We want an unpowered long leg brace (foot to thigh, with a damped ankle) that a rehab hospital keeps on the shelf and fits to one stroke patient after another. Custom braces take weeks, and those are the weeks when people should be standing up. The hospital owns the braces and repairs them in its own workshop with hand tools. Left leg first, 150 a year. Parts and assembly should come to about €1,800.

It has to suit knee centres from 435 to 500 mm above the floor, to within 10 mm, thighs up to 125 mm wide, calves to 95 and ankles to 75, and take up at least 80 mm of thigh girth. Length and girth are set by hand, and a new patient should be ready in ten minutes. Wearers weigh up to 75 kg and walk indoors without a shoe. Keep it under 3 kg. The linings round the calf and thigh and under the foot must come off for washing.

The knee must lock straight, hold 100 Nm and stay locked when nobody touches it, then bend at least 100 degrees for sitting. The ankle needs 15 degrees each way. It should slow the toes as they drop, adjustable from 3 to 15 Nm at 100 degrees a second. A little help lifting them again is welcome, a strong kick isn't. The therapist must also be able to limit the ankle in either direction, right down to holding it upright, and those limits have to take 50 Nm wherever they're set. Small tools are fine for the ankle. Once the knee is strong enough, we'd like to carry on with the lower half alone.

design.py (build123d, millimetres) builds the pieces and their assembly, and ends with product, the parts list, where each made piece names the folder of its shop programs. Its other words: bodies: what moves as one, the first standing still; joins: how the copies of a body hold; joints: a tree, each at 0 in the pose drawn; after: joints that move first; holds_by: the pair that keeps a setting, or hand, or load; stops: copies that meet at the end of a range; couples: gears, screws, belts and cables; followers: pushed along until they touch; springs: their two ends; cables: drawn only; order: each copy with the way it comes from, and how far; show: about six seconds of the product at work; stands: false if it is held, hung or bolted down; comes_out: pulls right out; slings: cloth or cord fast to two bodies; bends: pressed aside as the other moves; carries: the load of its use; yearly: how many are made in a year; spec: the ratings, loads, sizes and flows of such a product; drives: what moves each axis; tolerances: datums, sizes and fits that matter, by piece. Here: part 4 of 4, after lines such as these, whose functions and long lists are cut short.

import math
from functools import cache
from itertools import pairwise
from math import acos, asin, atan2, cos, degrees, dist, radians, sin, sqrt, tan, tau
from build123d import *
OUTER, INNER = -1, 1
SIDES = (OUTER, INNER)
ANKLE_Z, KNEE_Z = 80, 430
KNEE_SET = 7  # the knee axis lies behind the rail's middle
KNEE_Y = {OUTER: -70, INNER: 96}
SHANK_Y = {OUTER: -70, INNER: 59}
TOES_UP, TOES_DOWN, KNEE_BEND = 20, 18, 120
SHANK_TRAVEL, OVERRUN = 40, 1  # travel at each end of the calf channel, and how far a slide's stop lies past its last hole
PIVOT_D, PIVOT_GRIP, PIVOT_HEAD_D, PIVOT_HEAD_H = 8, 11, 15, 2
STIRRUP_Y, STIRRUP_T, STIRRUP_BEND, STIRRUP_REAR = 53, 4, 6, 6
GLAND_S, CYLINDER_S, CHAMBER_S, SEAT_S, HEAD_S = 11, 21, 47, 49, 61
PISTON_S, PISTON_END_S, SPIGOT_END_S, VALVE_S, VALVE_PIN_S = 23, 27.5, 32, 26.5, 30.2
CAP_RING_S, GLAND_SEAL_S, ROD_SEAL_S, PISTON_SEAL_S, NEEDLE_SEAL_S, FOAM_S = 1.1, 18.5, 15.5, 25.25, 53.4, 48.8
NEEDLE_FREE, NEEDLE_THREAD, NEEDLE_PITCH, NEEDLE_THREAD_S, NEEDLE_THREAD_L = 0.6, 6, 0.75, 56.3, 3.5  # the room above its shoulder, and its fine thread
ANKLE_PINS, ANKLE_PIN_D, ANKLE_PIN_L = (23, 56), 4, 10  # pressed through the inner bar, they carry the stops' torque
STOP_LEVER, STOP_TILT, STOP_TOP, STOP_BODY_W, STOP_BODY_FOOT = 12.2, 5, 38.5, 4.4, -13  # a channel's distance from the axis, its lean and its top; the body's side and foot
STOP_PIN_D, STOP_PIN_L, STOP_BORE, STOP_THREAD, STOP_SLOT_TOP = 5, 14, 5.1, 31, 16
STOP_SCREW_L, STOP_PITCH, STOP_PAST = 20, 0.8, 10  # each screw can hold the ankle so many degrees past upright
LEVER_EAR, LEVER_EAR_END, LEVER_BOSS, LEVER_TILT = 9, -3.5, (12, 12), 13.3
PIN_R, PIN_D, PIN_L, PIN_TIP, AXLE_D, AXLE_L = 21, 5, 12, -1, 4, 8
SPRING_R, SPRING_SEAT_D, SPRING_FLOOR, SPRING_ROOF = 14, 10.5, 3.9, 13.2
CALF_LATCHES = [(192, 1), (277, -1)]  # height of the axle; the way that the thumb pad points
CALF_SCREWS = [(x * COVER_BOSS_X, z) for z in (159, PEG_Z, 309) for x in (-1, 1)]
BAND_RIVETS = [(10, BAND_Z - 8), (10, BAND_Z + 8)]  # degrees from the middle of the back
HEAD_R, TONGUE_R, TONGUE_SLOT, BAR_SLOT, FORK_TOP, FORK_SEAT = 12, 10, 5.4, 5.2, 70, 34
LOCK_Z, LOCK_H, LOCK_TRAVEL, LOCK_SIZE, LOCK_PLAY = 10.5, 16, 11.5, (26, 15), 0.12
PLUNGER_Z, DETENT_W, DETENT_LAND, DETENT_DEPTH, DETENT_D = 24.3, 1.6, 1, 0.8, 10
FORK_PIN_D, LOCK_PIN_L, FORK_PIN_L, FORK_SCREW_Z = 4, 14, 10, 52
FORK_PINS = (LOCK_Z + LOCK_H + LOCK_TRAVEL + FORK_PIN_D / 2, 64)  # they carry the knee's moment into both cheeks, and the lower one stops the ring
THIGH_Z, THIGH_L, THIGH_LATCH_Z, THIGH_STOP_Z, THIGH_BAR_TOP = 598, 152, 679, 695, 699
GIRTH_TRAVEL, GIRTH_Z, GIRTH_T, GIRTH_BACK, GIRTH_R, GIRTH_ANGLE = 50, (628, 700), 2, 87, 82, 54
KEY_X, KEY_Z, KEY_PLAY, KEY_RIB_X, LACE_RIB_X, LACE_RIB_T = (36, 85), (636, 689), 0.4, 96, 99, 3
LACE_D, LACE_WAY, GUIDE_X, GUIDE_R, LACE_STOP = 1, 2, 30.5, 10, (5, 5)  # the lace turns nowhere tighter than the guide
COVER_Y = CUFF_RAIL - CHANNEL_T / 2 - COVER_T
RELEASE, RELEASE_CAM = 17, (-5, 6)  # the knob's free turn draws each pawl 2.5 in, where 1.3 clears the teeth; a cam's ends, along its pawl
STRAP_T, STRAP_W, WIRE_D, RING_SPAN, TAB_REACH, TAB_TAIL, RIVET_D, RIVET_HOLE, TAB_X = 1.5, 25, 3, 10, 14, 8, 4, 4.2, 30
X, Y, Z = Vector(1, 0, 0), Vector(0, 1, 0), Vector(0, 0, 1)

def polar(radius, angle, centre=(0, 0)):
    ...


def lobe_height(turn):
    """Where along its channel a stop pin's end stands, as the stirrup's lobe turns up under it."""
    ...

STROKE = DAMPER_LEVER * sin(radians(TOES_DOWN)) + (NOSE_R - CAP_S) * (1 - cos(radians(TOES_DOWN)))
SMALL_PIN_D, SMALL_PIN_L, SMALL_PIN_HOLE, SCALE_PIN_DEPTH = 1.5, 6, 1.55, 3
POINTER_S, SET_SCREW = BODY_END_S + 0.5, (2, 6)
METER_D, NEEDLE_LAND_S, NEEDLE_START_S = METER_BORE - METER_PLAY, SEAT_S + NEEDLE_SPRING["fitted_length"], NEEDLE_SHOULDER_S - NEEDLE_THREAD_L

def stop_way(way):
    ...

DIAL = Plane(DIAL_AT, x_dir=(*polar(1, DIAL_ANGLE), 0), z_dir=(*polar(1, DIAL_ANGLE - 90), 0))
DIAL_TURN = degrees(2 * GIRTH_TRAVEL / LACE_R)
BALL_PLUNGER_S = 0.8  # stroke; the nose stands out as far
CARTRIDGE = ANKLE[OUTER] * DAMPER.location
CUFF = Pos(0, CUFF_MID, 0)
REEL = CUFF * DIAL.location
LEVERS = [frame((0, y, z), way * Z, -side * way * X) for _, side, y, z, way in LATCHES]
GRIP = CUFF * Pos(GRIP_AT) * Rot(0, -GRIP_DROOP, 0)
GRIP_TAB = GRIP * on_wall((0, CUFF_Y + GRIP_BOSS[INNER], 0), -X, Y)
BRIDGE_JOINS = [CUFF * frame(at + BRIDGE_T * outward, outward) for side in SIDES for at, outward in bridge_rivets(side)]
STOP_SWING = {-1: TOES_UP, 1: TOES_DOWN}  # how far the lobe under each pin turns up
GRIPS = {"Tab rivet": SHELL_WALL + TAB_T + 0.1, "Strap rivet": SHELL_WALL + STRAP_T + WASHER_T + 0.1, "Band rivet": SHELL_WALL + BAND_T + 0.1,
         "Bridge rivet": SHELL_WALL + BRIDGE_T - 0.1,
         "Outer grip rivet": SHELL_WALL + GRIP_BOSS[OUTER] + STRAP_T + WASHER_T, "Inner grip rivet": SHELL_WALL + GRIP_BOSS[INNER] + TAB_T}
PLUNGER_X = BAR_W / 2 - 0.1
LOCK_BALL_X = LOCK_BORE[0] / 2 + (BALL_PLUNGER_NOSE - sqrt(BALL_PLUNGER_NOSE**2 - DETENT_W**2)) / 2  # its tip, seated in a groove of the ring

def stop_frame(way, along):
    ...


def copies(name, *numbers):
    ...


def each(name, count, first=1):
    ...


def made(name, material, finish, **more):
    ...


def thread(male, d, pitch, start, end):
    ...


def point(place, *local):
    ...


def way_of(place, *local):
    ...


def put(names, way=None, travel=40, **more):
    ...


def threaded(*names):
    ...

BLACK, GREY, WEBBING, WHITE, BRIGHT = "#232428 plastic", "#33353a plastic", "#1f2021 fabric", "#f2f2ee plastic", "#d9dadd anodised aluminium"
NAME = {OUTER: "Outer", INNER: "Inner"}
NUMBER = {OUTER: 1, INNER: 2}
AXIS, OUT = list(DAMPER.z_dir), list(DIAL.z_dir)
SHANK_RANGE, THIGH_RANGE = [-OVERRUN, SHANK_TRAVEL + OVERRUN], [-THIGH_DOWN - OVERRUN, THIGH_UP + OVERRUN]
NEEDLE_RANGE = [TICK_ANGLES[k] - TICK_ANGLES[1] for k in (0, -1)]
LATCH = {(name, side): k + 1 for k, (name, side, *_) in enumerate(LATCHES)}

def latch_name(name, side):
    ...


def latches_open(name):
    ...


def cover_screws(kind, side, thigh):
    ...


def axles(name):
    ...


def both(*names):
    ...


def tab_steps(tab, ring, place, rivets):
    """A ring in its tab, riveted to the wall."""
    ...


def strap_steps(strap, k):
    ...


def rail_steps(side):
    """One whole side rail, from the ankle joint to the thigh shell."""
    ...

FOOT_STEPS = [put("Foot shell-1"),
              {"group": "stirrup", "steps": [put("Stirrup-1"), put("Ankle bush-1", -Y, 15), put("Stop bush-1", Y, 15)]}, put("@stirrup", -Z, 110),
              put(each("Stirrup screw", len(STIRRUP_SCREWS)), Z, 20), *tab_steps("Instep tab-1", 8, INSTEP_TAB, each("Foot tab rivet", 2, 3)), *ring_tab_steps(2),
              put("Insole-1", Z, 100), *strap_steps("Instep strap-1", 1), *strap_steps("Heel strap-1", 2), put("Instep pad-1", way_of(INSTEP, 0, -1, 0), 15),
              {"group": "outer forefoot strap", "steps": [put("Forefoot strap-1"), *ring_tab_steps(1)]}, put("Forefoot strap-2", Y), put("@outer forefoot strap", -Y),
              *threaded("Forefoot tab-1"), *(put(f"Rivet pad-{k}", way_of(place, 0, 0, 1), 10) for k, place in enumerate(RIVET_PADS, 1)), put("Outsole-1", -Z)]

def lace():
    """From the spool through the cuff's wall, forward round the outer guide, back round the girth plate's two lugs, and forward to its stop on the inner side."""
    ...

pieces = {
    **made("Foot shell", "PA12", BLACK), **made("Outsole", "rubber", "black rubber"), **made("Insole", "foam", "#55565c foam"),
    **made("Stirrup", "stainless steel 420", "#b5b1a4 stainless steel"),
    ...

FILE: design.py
for names, material, finish in (
        (("Pivot", "Stop pivot", "Knee fork", "Lock ring", "Damper pointer"), "stainless steel 303", "stainless steel"),
        (("Damper piston", "Rod cap", "Outer shank bar", "Inner shank bar"), "stainless steel 420", "stainless steel"),
        (("Ankle bush", "Stop bush", "Knee bush"), "phosphor bronze", "bronze"),
        (("Knee pad", "Knee flap"), "felt", "#22282a fabric"),
        ([f"{NAME[side]} {name} bar" for name in ("ankle", "thigh") for side in SIDES], "aluminium 7075-T6", BRIGHT),
        (("Calf channel", "Thigh channel"), "aluminium 6063-T6", "#9a9ca0 anodised aluminium"),
        (("Outer calf shell", "Inner calf shell", "Outer thigh shell", "Inner thigh shell"), "PA12", GREY),
        (("Outer calf cover", "Inner calf cover", "Outer thigh cover", "Inner thigh cover", "Rear bridge", "Dial cap"), "PA12", BLACK),
        (("Reel housing", "Spool", "Dial knob"), "PA12", "#111113 plastic"),
        (("Shin plate", "Thigh panel"), "PP", WHITE),
        (("Calf liner", "Outer thigh liner", "Inner thigh liner", "Girth pad", "Instep pad", "Grip pad", "Rivet pad"), "foam", "#1a1c20 foam"),
        (("Instep strap", "Heel strap", "Calf strap", "Thigh strap", "Upper knee strap", "Lower knee strap"), "fabric", "#333432 fabric"),
        (("Ring tab", "Instep tab", "Sewn tab", "Upper knee band", "Lower knee band", "Grip loop"), "fabric", WEBBING)):
    for name in names:
        pieces |= made(name, material, finish)
# Every screw that goes into metal, the ball plungers and the damper's gland are fitted with medium thread locker; the stop screws have lock nuts instead.
pieces |= {name: {"bought": size, "material": "stainless steel 304", "finish": "stainless steel"} for name, size in {
    "Stirrup screw": "ISO10642 M3x6", "Bar screw": "ISO10642 M4x10", "Shell screw": "ISO7380 M3x8", "Pivot screw": "ISO7380 M5x8", "Fork screw": "ISO10642 M5x10",
    "Slide stop": "ISO7380 M3x4", "Reel screw": "ISO7380 M3x8", "Lock nut": "ISO4035 M5", "Washer": "ISO7089 M4", "Fill screw": "ISO7380 M4x5",
    **dict.fromkeys(("Valve pin", "Scale pin"), f"ISO2338 {SMALL_PIN_D}x{SMALL_PIN_L}"),
    "Lock stop pin": f"ISO2338 {FORK_PIN_D}x{LOCK_PIN_L}", "Fork pin": f"ISO2338 {FORK_PIN_D}x{FORK_PIN_L}",
    "Bar pin": f"ISO2338 {ANKLE_PIN_D}x{ANKLE_PIN_L}", "Pointer screw": f"ISO4026 M{SET_SCREW[0]}x{SET_SCREW[1]}"}.items()}
pieces |= {name: {"bought": f"hardened dowel pin {d} m6 x {length}, steel, ISO 8734", "material": "hardened steel, 60 HRC", "finish": "ground steel", "grams": grams}
           for name, d, length, grams in (("Stop pin", STOP_PIN_D, STOP_PIN_L, 2.13), ("Latch pin", PIN_D, PIN_L, 1.82), ("Latch axle", AXLE_D, AXLE_L, 0.78))}
pieces |= {name: {"bought": f"RIVET {RIVET_D}x{grip:.3g}", "material": "aluminium 5052-H32", "finish": "#55575b aluminium"} for name, grip in GRIPS.items()}
pieces |= {name: {"bought": f"flat-head solid rivet {RIVET_D} x {length}, aluminium, DIN 7338 A", "material": "aluminium 5052-H32", "finish": "#55575b aluminium", "grams": 0.4,
                  "set": True} for name, length in (("Foot tab rivet", 10), ("Foot strap rivet", 8))}
pieces |= {name: {"bought": f"ORING {size}", "material": "rubber NBR"} for name, size in {
    "Body seal": "10.5x1.5", "Head seal": "9x1.5", "Fill seal": "4x1", "Piston seal": "7.5x1.5", "Rod seal": "5x1.5", "Needle seal": "2.5x1", "Cap ring": "5x1"}.items()}
PLUNGER = "ball plunger M4 x 9, slot, steel, 4 to 9 N"
pieces |= {
    "Stop screw": {"bought": f"ISO4762 M5x{STOP_SCREW_L}", "finish": "blackened steel"}, "Dial screw": {"bought": "ISO10642 M4x10", "finish": "blackened steel"},
    "Cover screw": {"bought": "ISO10642 M3x8", "material": "stainless steel 304", "finish": "blackened steel"}, "Valve ball": {"bought": "BALL 3"},
    **{name: {"bought": "INSERT M3x6"} for name in ("Cover insert", "Shell insert", "Reel insert")}, "Dial insert": {"bought": "INSERT M4x8"},
    "Strap ring": {"bought": "welded rectangular strap ring for 25 mm webbing, wire 3", "material": "stainless steel 304", "finish": "#6b6d72 stainless steel",
                   "grams": 4.5},
    "Lace stop": {"bought": "crimped stop sleeve for 1 mm wire rope, 5 x 5", "material": "copper", "finish": "copper", "grams": 0.84},
    "Plunger body": {"bought": PLUNGER, "material": "mild steel", "finish": "blackened steel", "grams": 0.67, "threads": [thread(True, 4, 0.7, (0, 0, -9), (0, 0, 0))]},
    "Plunger ball": {"bought": PLUNGER, "material": "hardened steel", "finish": "hardened steel", "grams": 0.064}}

# Each pair of holes for pressed pins is reamed in one set-up, and held to this position so that both pins go in.
PIN_POSITION = 0.012
PIN_HOLES = {"Knee fork": [(0, side * (BAR_SLOT + PIVOT_GRIP) / 4, z) for side in SIDES for z in FORK_PINS],
             **{f"{NAME[side]} thigh bar": [(0, 0, z) for z in FORK_PINS] for side in SIDES},
             **{name: [(0, 0, z) for z in ANKLE_PINS] for name in ("Stop body", "Inner ankle bar")}}

STOPS = [(1, "front stop", -1), (2, "rear stop", 1)]
ALL_LATCHES = {latch_name(*key): LEVER_TILT for key in LATCH}

product = {
    "name": "Adjustable long leg brace with oil-damped ankle, left",
    "yearly": 150,
    "pieces": pieces,
    "tolerances": {name: {"general": "ISO 2768-mK", "features": [{"at": list(at), "size": "H7", "position": PIN_POSITION} for at in holes]}
                   for name, holes in PIN_HOLES.items()},
    "bodies": {
        "foot": ["Foot shell-1"],
        "ankle": ["Damper body-1", "Damper cylinder-1", "Damper gland-1", "Damper spring-1", *each("Oil foam", 2), "Rod seal-1", "Body seal-1", "Head seal-1",
                  "Fill screw-1", "Fill seal-1", *each("Scale pin", 2), "Needle spring-1", "Stop body-1", *each("Lock nut", 2), *each("Bar pin", 2),
                  "Damper pivot-1", "Stop pivot-1", *copies("Pivot screw", 1, 3), *both("ankle bar"), *each("Bar screw", 5), *copies("Slide stop", 1, 4)],
        "piston": ["Damper piston-1", "Rod cap-1", "Cap ring-1", "Valve ball-1", "Valve pin-1", "Piston seal-1"],  # the ball lifts 0.65 on the return stroke
        "needle": ["Damper needle-1", "Needle seal-1", "Damper pointer-1", "Pointer screw-1"],
        **{name: [f"Stop pin-{k}"] for k, name, _ in STOPS},
        **{f"{name} screw": [f"Stop screw-{k}"] for k, name, _ in STOPS},
        "calf": [*each("Calf channel", 2), *both("calf shell", "calf cover"), "Calf band-1", *each("Band rivet", 4), "Calf liner-1", "Calf strap-1",
                 "Shin plate-1", "Ring tab-3", "Strap ring-3", "Tab rivet-1",
                 "Washer-3", "Strap rivet-1", *axles("lower"), *axles("upper"), *(f"Latch spring-{LATCH[name, side]}" for name in ("lower", "upper") for side in SIDES),
                 *(c for side in SIDES for kind in ("Cover screw", "Cover insert") for c in cover_screws(kind, side, False))],
        "shank": [*both("shank bar"), *each("Knee bush", 2), *copies("Slide stop", 2, 5), "Lower knee band-1", "Lower knee strap-1", "Sewn tab-2",
                  "Strap ring-7", "Knee pad-1", "Knee flap-1"],
        "thigh": [*each("Knee fork", 2), *each("Plunger body", 2), *each("Fork screw", 2), *each("Lock stop pin", 2), *each("Fork pin", 2),
                  *both("thigh bar"), *each("Pivot", 2), *copies("Pivot screw", 2, 4),
                  *copies("Slide stop", 3, 6), "Upper knee band-1", "Upper knee strap-1", "Sewn tab-1", "Strap ring-6"],
        **{f"{NAME[side].lower()} lock": [f"Lock ring-{NUMBER[side]}"] for side in SIDES},
        **{f"{NAME[side].lower()} lock ball": [f"Plunger ball-{NUMBER[side]}"] for side in SIDES},
        "cuff": [*each("Thigh channel", 2), *both("thigh shell", "thigh cover", "thigh liner", "grip rivet"), "Rear bridge-1", *each("Bridge rivet", len(BRIDGE_JOINS)),
                 "Thigh panel-1", *each("Thigh strap", 2), "Grip loop-1", "Grip pad-1", "Strap ring-9",
                 *each("Ring tab", 3, 4), *each("Strap ring", 2, 4), *each("Tab rivet", 2, 2), *each("Strap rivet", 2, 2), *each("Washer", 3, 4), *axles("thigh"),
                 *(f"Latch spring-{LATCH['thigh', side]}" for side in SIDES),
                 *(c for side in SIDES for kind in ("Cover screw", "Cover insert") for c in cover_screws(kind, side, True)),
                 "Shell screw-1", "Shell insert-1", "Lace stop-1", "Reel housing-1", "Dial cap-1", "Dial disc-1", "Dial screw-1", "Dial insert-1", *each("Reel insert", 3), *each("Reel screw", 3)],
        "spool": ["Spool-1", "Pawl ring-1"],
        "knob": ["Dial knob-1", "Dial ring-1"],
        "girth plate": ["Girth plate-1", "Girth pad-1"],
        **{latch_name(*key): [f"Latch lever-{k}", f"Latch pin-{k}"] for key, k in LATCH.items()}},
    "joins": [
        ["Outsole-1", "Foot shell-1", "glue"], *([c, "Foot shell-1", "glue"] for c in each("Forefoot strap", 2)), ["Dial ring-1", "Dial knob-1", "glue"],
        *([c, "Damper cylinder-1", "glue"] for c in each("Oil foam", 2)), ["Dial disc-1", "Dial cap-1", "glue"],
        ["Valve pin-1", "Damper piston-1", "glue"], *([c, "Damper body-1", "glue"] for c in each("Scale pin", 2)),  # these pins with retaining compound
        ["Rivet pad-1", "Forefoot strap-1", "glue"], *([c, "Foot shell-1", "glue"] for c in each("Rivet pad", 4, 2)),
        # Insole, liners and pad lie on self-adhesive hook tape: they peel off for washing, and to reach the screws under them
        ["Insole-1", "Foot shell-1", "glue"], ["Girth pad-1", "Girth plate-1", "glue"], *(["Calf liner-1", c, "glue"] for c in both("calf cover")),
        *([a, b, "glue"] for a, b in zip(both("thigh liner"), both("thigh cover"))),
        *([c, "Stirrup-1", "press"] for c in ("Ankle bush-1", "Stop bush-1")), *([f"Knee bush-{NUMBER[side]}", f"{NAME[side]} shank bar-1", "press"] for side in SIDES),
        *([f"{pin}-{k}", piece, "press"] for side, k in NUMBER.items() for pin in ("Lock stop pin", "Fork pin") for piece in (f"Knee fork-{k}", f"{NAME[side]} thigh bar-1")),
        *([c, piece, "press"] for c in each("Bar pin", 2) for piece in ("Stop body-1", "Inner ankle bar-1")),
        *([f"Latch pin-{k}", f"Latch lever-{k}", "press"] for k in LATCH.values()),
        *([f"Latch axle-{2 * k - j}", f"{'Thigh' if name == 'thigh' else 'Calf'} channel-{NUMBER[side]}", "press"] for (name, side), k in LATCH.items() for j in (0, 1)),
        ["Cap ring-1", "Damper piston-1", "press"],  # squeezed rubber grips the rod, and lets go at a pull of a few newtons
        # The knurled inserts are melted in hot
        *([c, f"{NAME[side]} {name} shell-1", "press"] for side in SIDES for name in ("calf", "thigh") for c in cover_screws("Cover insert", side, name == "thigh")),
        *([c, "Reel housing-1", "press"] for c in ("Dial insert-1", *each("Reel insert", 3))), ["Shell insert-1", "Outer thigh cover-1", "press"],
        # Each tab is folded round its ring and closed by its rivet or seam
        *([tab, f"Strap ring-{k}", "tie"] for k, tab in enumerate(each("Ring tab", 5) + each("Sewn tab", 2) + ["Instep tab-1", "Ring tab-6"], 1)),
        # The free ends of the straps, the grip loop and the forefoot tab close with hook and loop tape that is drawn as part of the webbing
        ["Forefoot tab-1", "Forefoot strap-2", "sew"], ["Instep pad-1", "Instep strap-1", "sew"], ["Grip pad-1", "Grip loop-1", "sew"],
        ["Shin plate-1", "Calf strap-1", "sew"], *(["Thigh panel-1", c, "sew"] for c in each("Thigh strap", 2)),
        *(join for k, level in enumerate(("Upper", "Lower"), 1) for join in ([f"Sewn tab-{k}", f"{level} knee band-1", "sew"],
                                                                             [f"{level} knee strap-1", f"{level} knee band-1", "sew"])),
        # The knee pad is sewn to the upper band too, and all four loops only wrap their rails
        *([c, "Lower knee band-1", "sew"] for c in ("Knee pad-1", "Knee flap-1")), ["Lower knee band-1", "Outer shank bar-1", "tie"], ["Upper knee strap-1", "Knee fork-2", "tie"]],
    "joints": [
        {"name": "ankle", "type": "hinge", "on": "foot", "moves": "ankle", "at": [0, -STIRRUP_Y, ANKLE_Z], "axis": [0, 1, 0], "range": [-TOES_UP, TOES_DOWN],
         "holds_by": "load"},
        {"name": "damper", "type": "slide", "on": "ankle", "moves": "piston", "at": point(CARTRIDGE, 0, 0, ROD_SEAL_S), "axis": AXIS, "range": [0, STROKE + 0.5]},
        {"name": "damping", "type": "screw", "on": "ankle", "moves": "needle", "at": point(CARTRIDGE, 0, 0, HEAD_S - 2), "axis": AXIS, "pitch": NEEDLE_PITCH,
         "range": NEEDLE_RANGE, "holds_by": ["Needle seal-1", "Damper cylinder-1"]},
        *({"name": name, "type": "slide", "on": "ankle", "moves": name, "at": point(stop_frame(way, STOP_SLOT_TOP + 5), 0, 0, 0), "axis": list(stop_way(way)),
           "range": [lobe_height(turn) - lobe_height(0) for turn in (-STOP_SWING[-way], STOP_SWING[way])]} for _, name, way in STOPS),
        # The stop screws stand backed off for the ankle's whole range. Some five turns in, they hold it upright; fully in, their heads are still 2.7 above the nuts.
        *({"name": f"{name} screw", "type": "screw", "on": "ankle", "moves": f"{name} screw", "at": point(stop_frame(way, STOP_TOP - 3), 0, 0, 0), "axis": list(-stop_way(way)),
           "pitch": STOP_PITCH, "range": [0, 360 * (lobe_height(STOP_SWING[way]) - lobe_height(-STOP_PAST)) / STOP_PITCH], "after": {"ankle": -way * STOP_PAST},
           "holds_by": [f"Lock nut-{k}", f"Stop screw-{k}"]} for k, name, way in STOPS),
        {"name": "lower slide", "type": "slide", "on": "ankle", "moves": "calf", "at": [0, SHANK_Y[OUTER], CALF_LATCHES[0][0]], "axis": [0, 0, 1],
         "range": SHANK_RANGE, "after": latches_open("lower"),
         "holds_by": ["Latch pin-1", "Outer ankle bar-1"]},
        # The range is that of its holes. With the levers held it goes on, and the knee section comes off to leave a short brace
        {"name": "upper slide", "type": "slide", "on": "calf", "moves": "shank", "at": [0, SHANK_Y[OUTER], CALF_LATCHES[1][0] + 40], "axis": [0, 0, 1],
         "range": SHANK_RANGE, "after": latches_open("upper"),
         "comes_out": True, "holds_by": ["Latch pin-2", "Outer shank bar-1"]},
        {"name": "knee", "type": "hinge", "on": "shank", "moves": "thigh", "at": [KNEE_SET, KNEE_Y[OUTER], KNEE_Z], "axis": [0, 1, 0], "range": [0, KNEE_BEND],
         "after": {"outer lock": LOCK_TRAVEL, "inner lock": LOCK_TRAVEL}, "holds_by": ["Lock ring-1", "Outer shank bar-1"]},
        *({"name": f"{NAME[side].lower()} lock", "type": "slide", "on": "thigh", "moves": f"{NAME[side].lower()} lock",
           "at": [0, KNEE_Y[side], KNEE_Z + PLUNGER_Z], "axis": [0, 0, 1], "range": [0, LOCK_TRAVEL],
           "holds_by": [f"Plunger ball-{NUMBER[side]}", f"Lock ring-{NUMBER[side]}"]} for side in SIDES),
        *({"name": f"{NAME[side].lower()} lock ball", "type": "slide", "on": "thigh", "moves": f"{NAME[side].lower()} lock ball",
           "at": [PLUNGER_X, KNEE_Y[side], KNEE_Z + PLUNGER_Z], "axis": [1, 0, 0], "range": [PLUNGER_X + s - LOCK_BALL_X for s in (0, BALL_PLUNGER_S)]} for side in SIDES),
        {"name": "thigh slide", "type": "slide", "on": "thigh", "moves": "cuff", "at": [0, KNEE_Y[OUTER], THIGH_LATCH_Z - 30], "axis": [0, 0, 1],
         "range": THIGH_RANGE, "after": latches_open("thigh"),
         "holds_by": ["Latch pin-3", "Outer thigh bar-1"]},
        {"name": "dial", "type": "hinge", "on": "cuff", "moves": "spool", "at": point(REEL, 0, 0, 8), "axis": list(-DIAL.z_dir),
         "range": [0, DIAL_TURN], "holds_by": ["Pawl ring-1", "Reel housing-1"]},
        {"name": "dial release", "type": "hinge", "on": "spool", "moves": "knob", "at": point(REEL, 0, 0, 17), "axis": OUT, "range": [0, RELEASE],
         "holds_by": "hand"},
        {"name": "girth", "type": "slide", "on": "cuff", "moves": "girth plate", "at": point(CUFF, sum(KEY_X) / 2, -COVER_Y - 1.3, KEY_Z[0]), "axis": [-1, 0, 0],
         "range": [0, GIRTH_TRAVEL]},
        *({"name": latch_name(name, side), "type": "hinge", "on": "cuff" if name == "thigh" else "calf", "moves": latch_name(name, side),
           "at": point(LEVERS[k - 1], 0, 0, 0),
           "axis": way_of(LEVERS[k - 1], -1, 0, 0), "range": [0, LEVER_TILT]} for (name, side), k in LATCH.items())],
    "stops": [
        *({"joint": "damping", "at": at, "between": ["Damper pointer-1", f"Scale pin-{k}"]} for k, at in enumerate(NEEDLE_RANGE, 1)),
        {"joint": "knee", "at": 0, "between": ["Knee fork-1", "Outer shank bar-1"]},
        *({"joint": "lower slide", "at": at, "between": ["Slide stop-1", "Calf channel-1"]} for at in SHANK_RANGE),
        {"joint": "upper slide", "at": -OVERRUN, "between": ["Slide stop-2", "Calf channel-1"]},
        *({"joint": "thigh slide", "at": at, "between": ["Slide stop-3", "Thigh channel-1"]} for at in THIGH_RANGE),
        *({"joint": "girth", "at": at, "between": ["Girth plate-1", f"Outer thigh {name}-1"]} for at, name in ((0, "shell"), (GIRTH_TRAVEL, "cover")))],
    "couples": [{"follows": "girth", "drive": "dial", "ratio": GIRTH_TRAVEL / DIAL_TURN, "cable": True, "drum": "Spool-1"}],
    "followers": [{"joint": "damper", "between": ["Rod cap-1", "Stirrup-1"], "toward": -1},
                  *({"joint": name, "between": [f"Stop pin-{k}", "Stirrup-1"], "toward": -1} for k, name, _ in STOPS),
                  *({"joint": f"{NAME[side].lower()} lock ball", "between": [f"Plunger ball-{k}", f"Lock ring-{k}"], "toward": 1} for side, k in NUMBER.items())],
    "bends": [["Pawl ring-1", "Reel housing-1"], ["Pawl ring-1", "Dial knob-1"], ["Grip loop-1", f"Latch lever-{LATCH['thigh', INNER]}"]],
    "slings": [["Knee pad-1", "shank", "thigh"]],
    "springs": [{"copy": "Damper spring-1", "from": ["piston", point(CARTRIDGE, 0, 0, PISTON_END_S)], "to": ["ankle", point(CARTRIDGE, 0, 0, CHAMBER_S)]},
                {"copy": "Needle spring-1", "from": ["ankle", point(CARTRIDGE, 0, 0, SEAT_S)], "to": ["needle", point(CARTRIDGE, 0, 0, NEEDLE_LAND_S)]},
                *({"copy": f"Latch spring-{k}", "from": ["cuff" if name == "thigh" else "calf", point(LEVERS[k - 1], 0, -SPRING_FLOOR, SPRING_R)],
                   "to": [latch_name(name, side), point(LEVERS[k - 1], 0, -SPRING_ROOF, SPRING_R)]} for (name, side), k in LATCH.items())],
    # There is no supply, motor or sensor: the only cable is the dial's coated steel lace.
    "cables": [{"d": LACE_D, "finish": "black plastic", "through": lace()}],
    # The lace is laid in its guides and round the girth plate, and its stop crimped, before the thigh covers are screwed down
    "order": [
        *rail_steps(OUTER),
        {"group": "girth plate", "steps": [put("Girth plate-1"), put("Outer thigh cover-1", -X, 120), put("Shell insert-1", -Y, 15)]}, put("@girth plate", Y, 60),
        put(cover_screws("Cover screw", OUTER, True), Y, 20), put("Shell screw-1", -Y, 20), put("Inner thigh cover-1", -X, 120),
        {"group": "inner rail", "steps": rail_steps(INNER)}, put("@inner rail", Y, 80), put(cover_screws("Cover screw", INNER, True), -Y, 20), put("Girth pad-1", -X),
        put("Calf band-1", -X, 110), *(put(cover_screws("Cover screw", side, False)[len(CALF_SCREWS):], -side * Y, 20) for side in SIDES),
        *(put(f"Band rivet-{k}", (*polar(1, angle), 0), 20) for k, angle in enumerate((side * a for side in SIDES for a, _ in BAND_RIVETS), 1)),
        put("Rear bridge-1", X, 60), *(put(f"Bridge rivet-{k}", way_of(place, 0, 0, 1), 20) for k, place in enumerate(BRIDGE_JOINS, 1)),
        *(put(f"Stop pin-{k}", -stop_way(way), 45) for k, _, way in STOPS), {"group": "foot", "steps": FOOT_STEPS}, put("@foot", -Z, 60),
        put("Damper pivot-1", -Y, 30), put("Pivot screw-1", Y, 15), put("Stop pivot-1", Y, 20), put("Pivot screw-3", -Y, 15),
        put("Shin plate-1", -X), *strap_steps("Calf strap-1", 3),
        put("Thigh panel-1", -X, 60), *strap_steps("Thigh strap-1", 4), *strap_steps("Thigh strap-2", 5),
        *tab_steps("Ring tab-6", 9, GRIP_TAB, "Inner grip rivet-1"), *threaded("Grip loop-1"), put("Grip pad-1", way_of(GRIP, 0, 0, -1)),
        put("Washer-6", -Y, 30), put("Outer grip rivet-1", -Y, 30),
        put("Calf liner-1", path=[[0, 0, -60], [-110, 0, 0]]), *(put(c, Z, 170) for c in both("thigh liner")),  # after the rivets, whose dolly holes they cover
        put("Lower knee band-1", in_place="wound"), put("Knee pad-1", Z, 32), put("Upper knee band-1", in_place="wound"), put("Knee flap-1", Y, 30),
        *(step for k, level in enumerate(("Upper", "Lower"), 1) for step in (
            {"group": f"knee tab {k}", "steps": [put(f"Strap ring-{5 + k}"), *threaded(f"Sewn tab-{k}")]}, put(f"@knee tab {k}", -X), *threaded(f"{level} knee strap-1")))],
    "show": [
        {"move": ALL_LATCHES, "seconds": 0.3}, {"move": {"lower slide": 20, "upper slide": 20, "thigh slide": 20}, "seconds": 0.8},
        {"move": dict.fromkeys(ALL_LATCHES, 0), "seconds": 0.3}, {"move": {"dial": 360}, "seconds": 0.9},
        {"move": {"ankle": 12}, "seconds": 0.6}, {"move": {"ankle": -15}, "seconds": 0.9},
        {"move": {"ankle": 0, "outer lock": LOCK_TRAVEL, "inner lock": LOCK_TRAVEL}, "seconds": 0.5}, {"move": {"knee": 75, "ankle": -18}, "seconds": 1.1},
        {"move": {"knee": 0, "ankle": 0}, "seconds": 1}, {"move": {"outer lock": 0, "inner lock": 0}, "seconds": 0.3}],
    "drives": [],
    "stands": False,  # it is worn, and its ankle swings freely forward
    "carries": [{"on": each("Thigh channel", 2), "newtons": 1000}],
    "spec": {"grams": 2700, "loads": [{"joint": "knee", "newton_metres": 100}, {"joint": "ankle", "newton_metres": 50}, {"in": "Damper cylinder-1", "bar": 106}]},
}
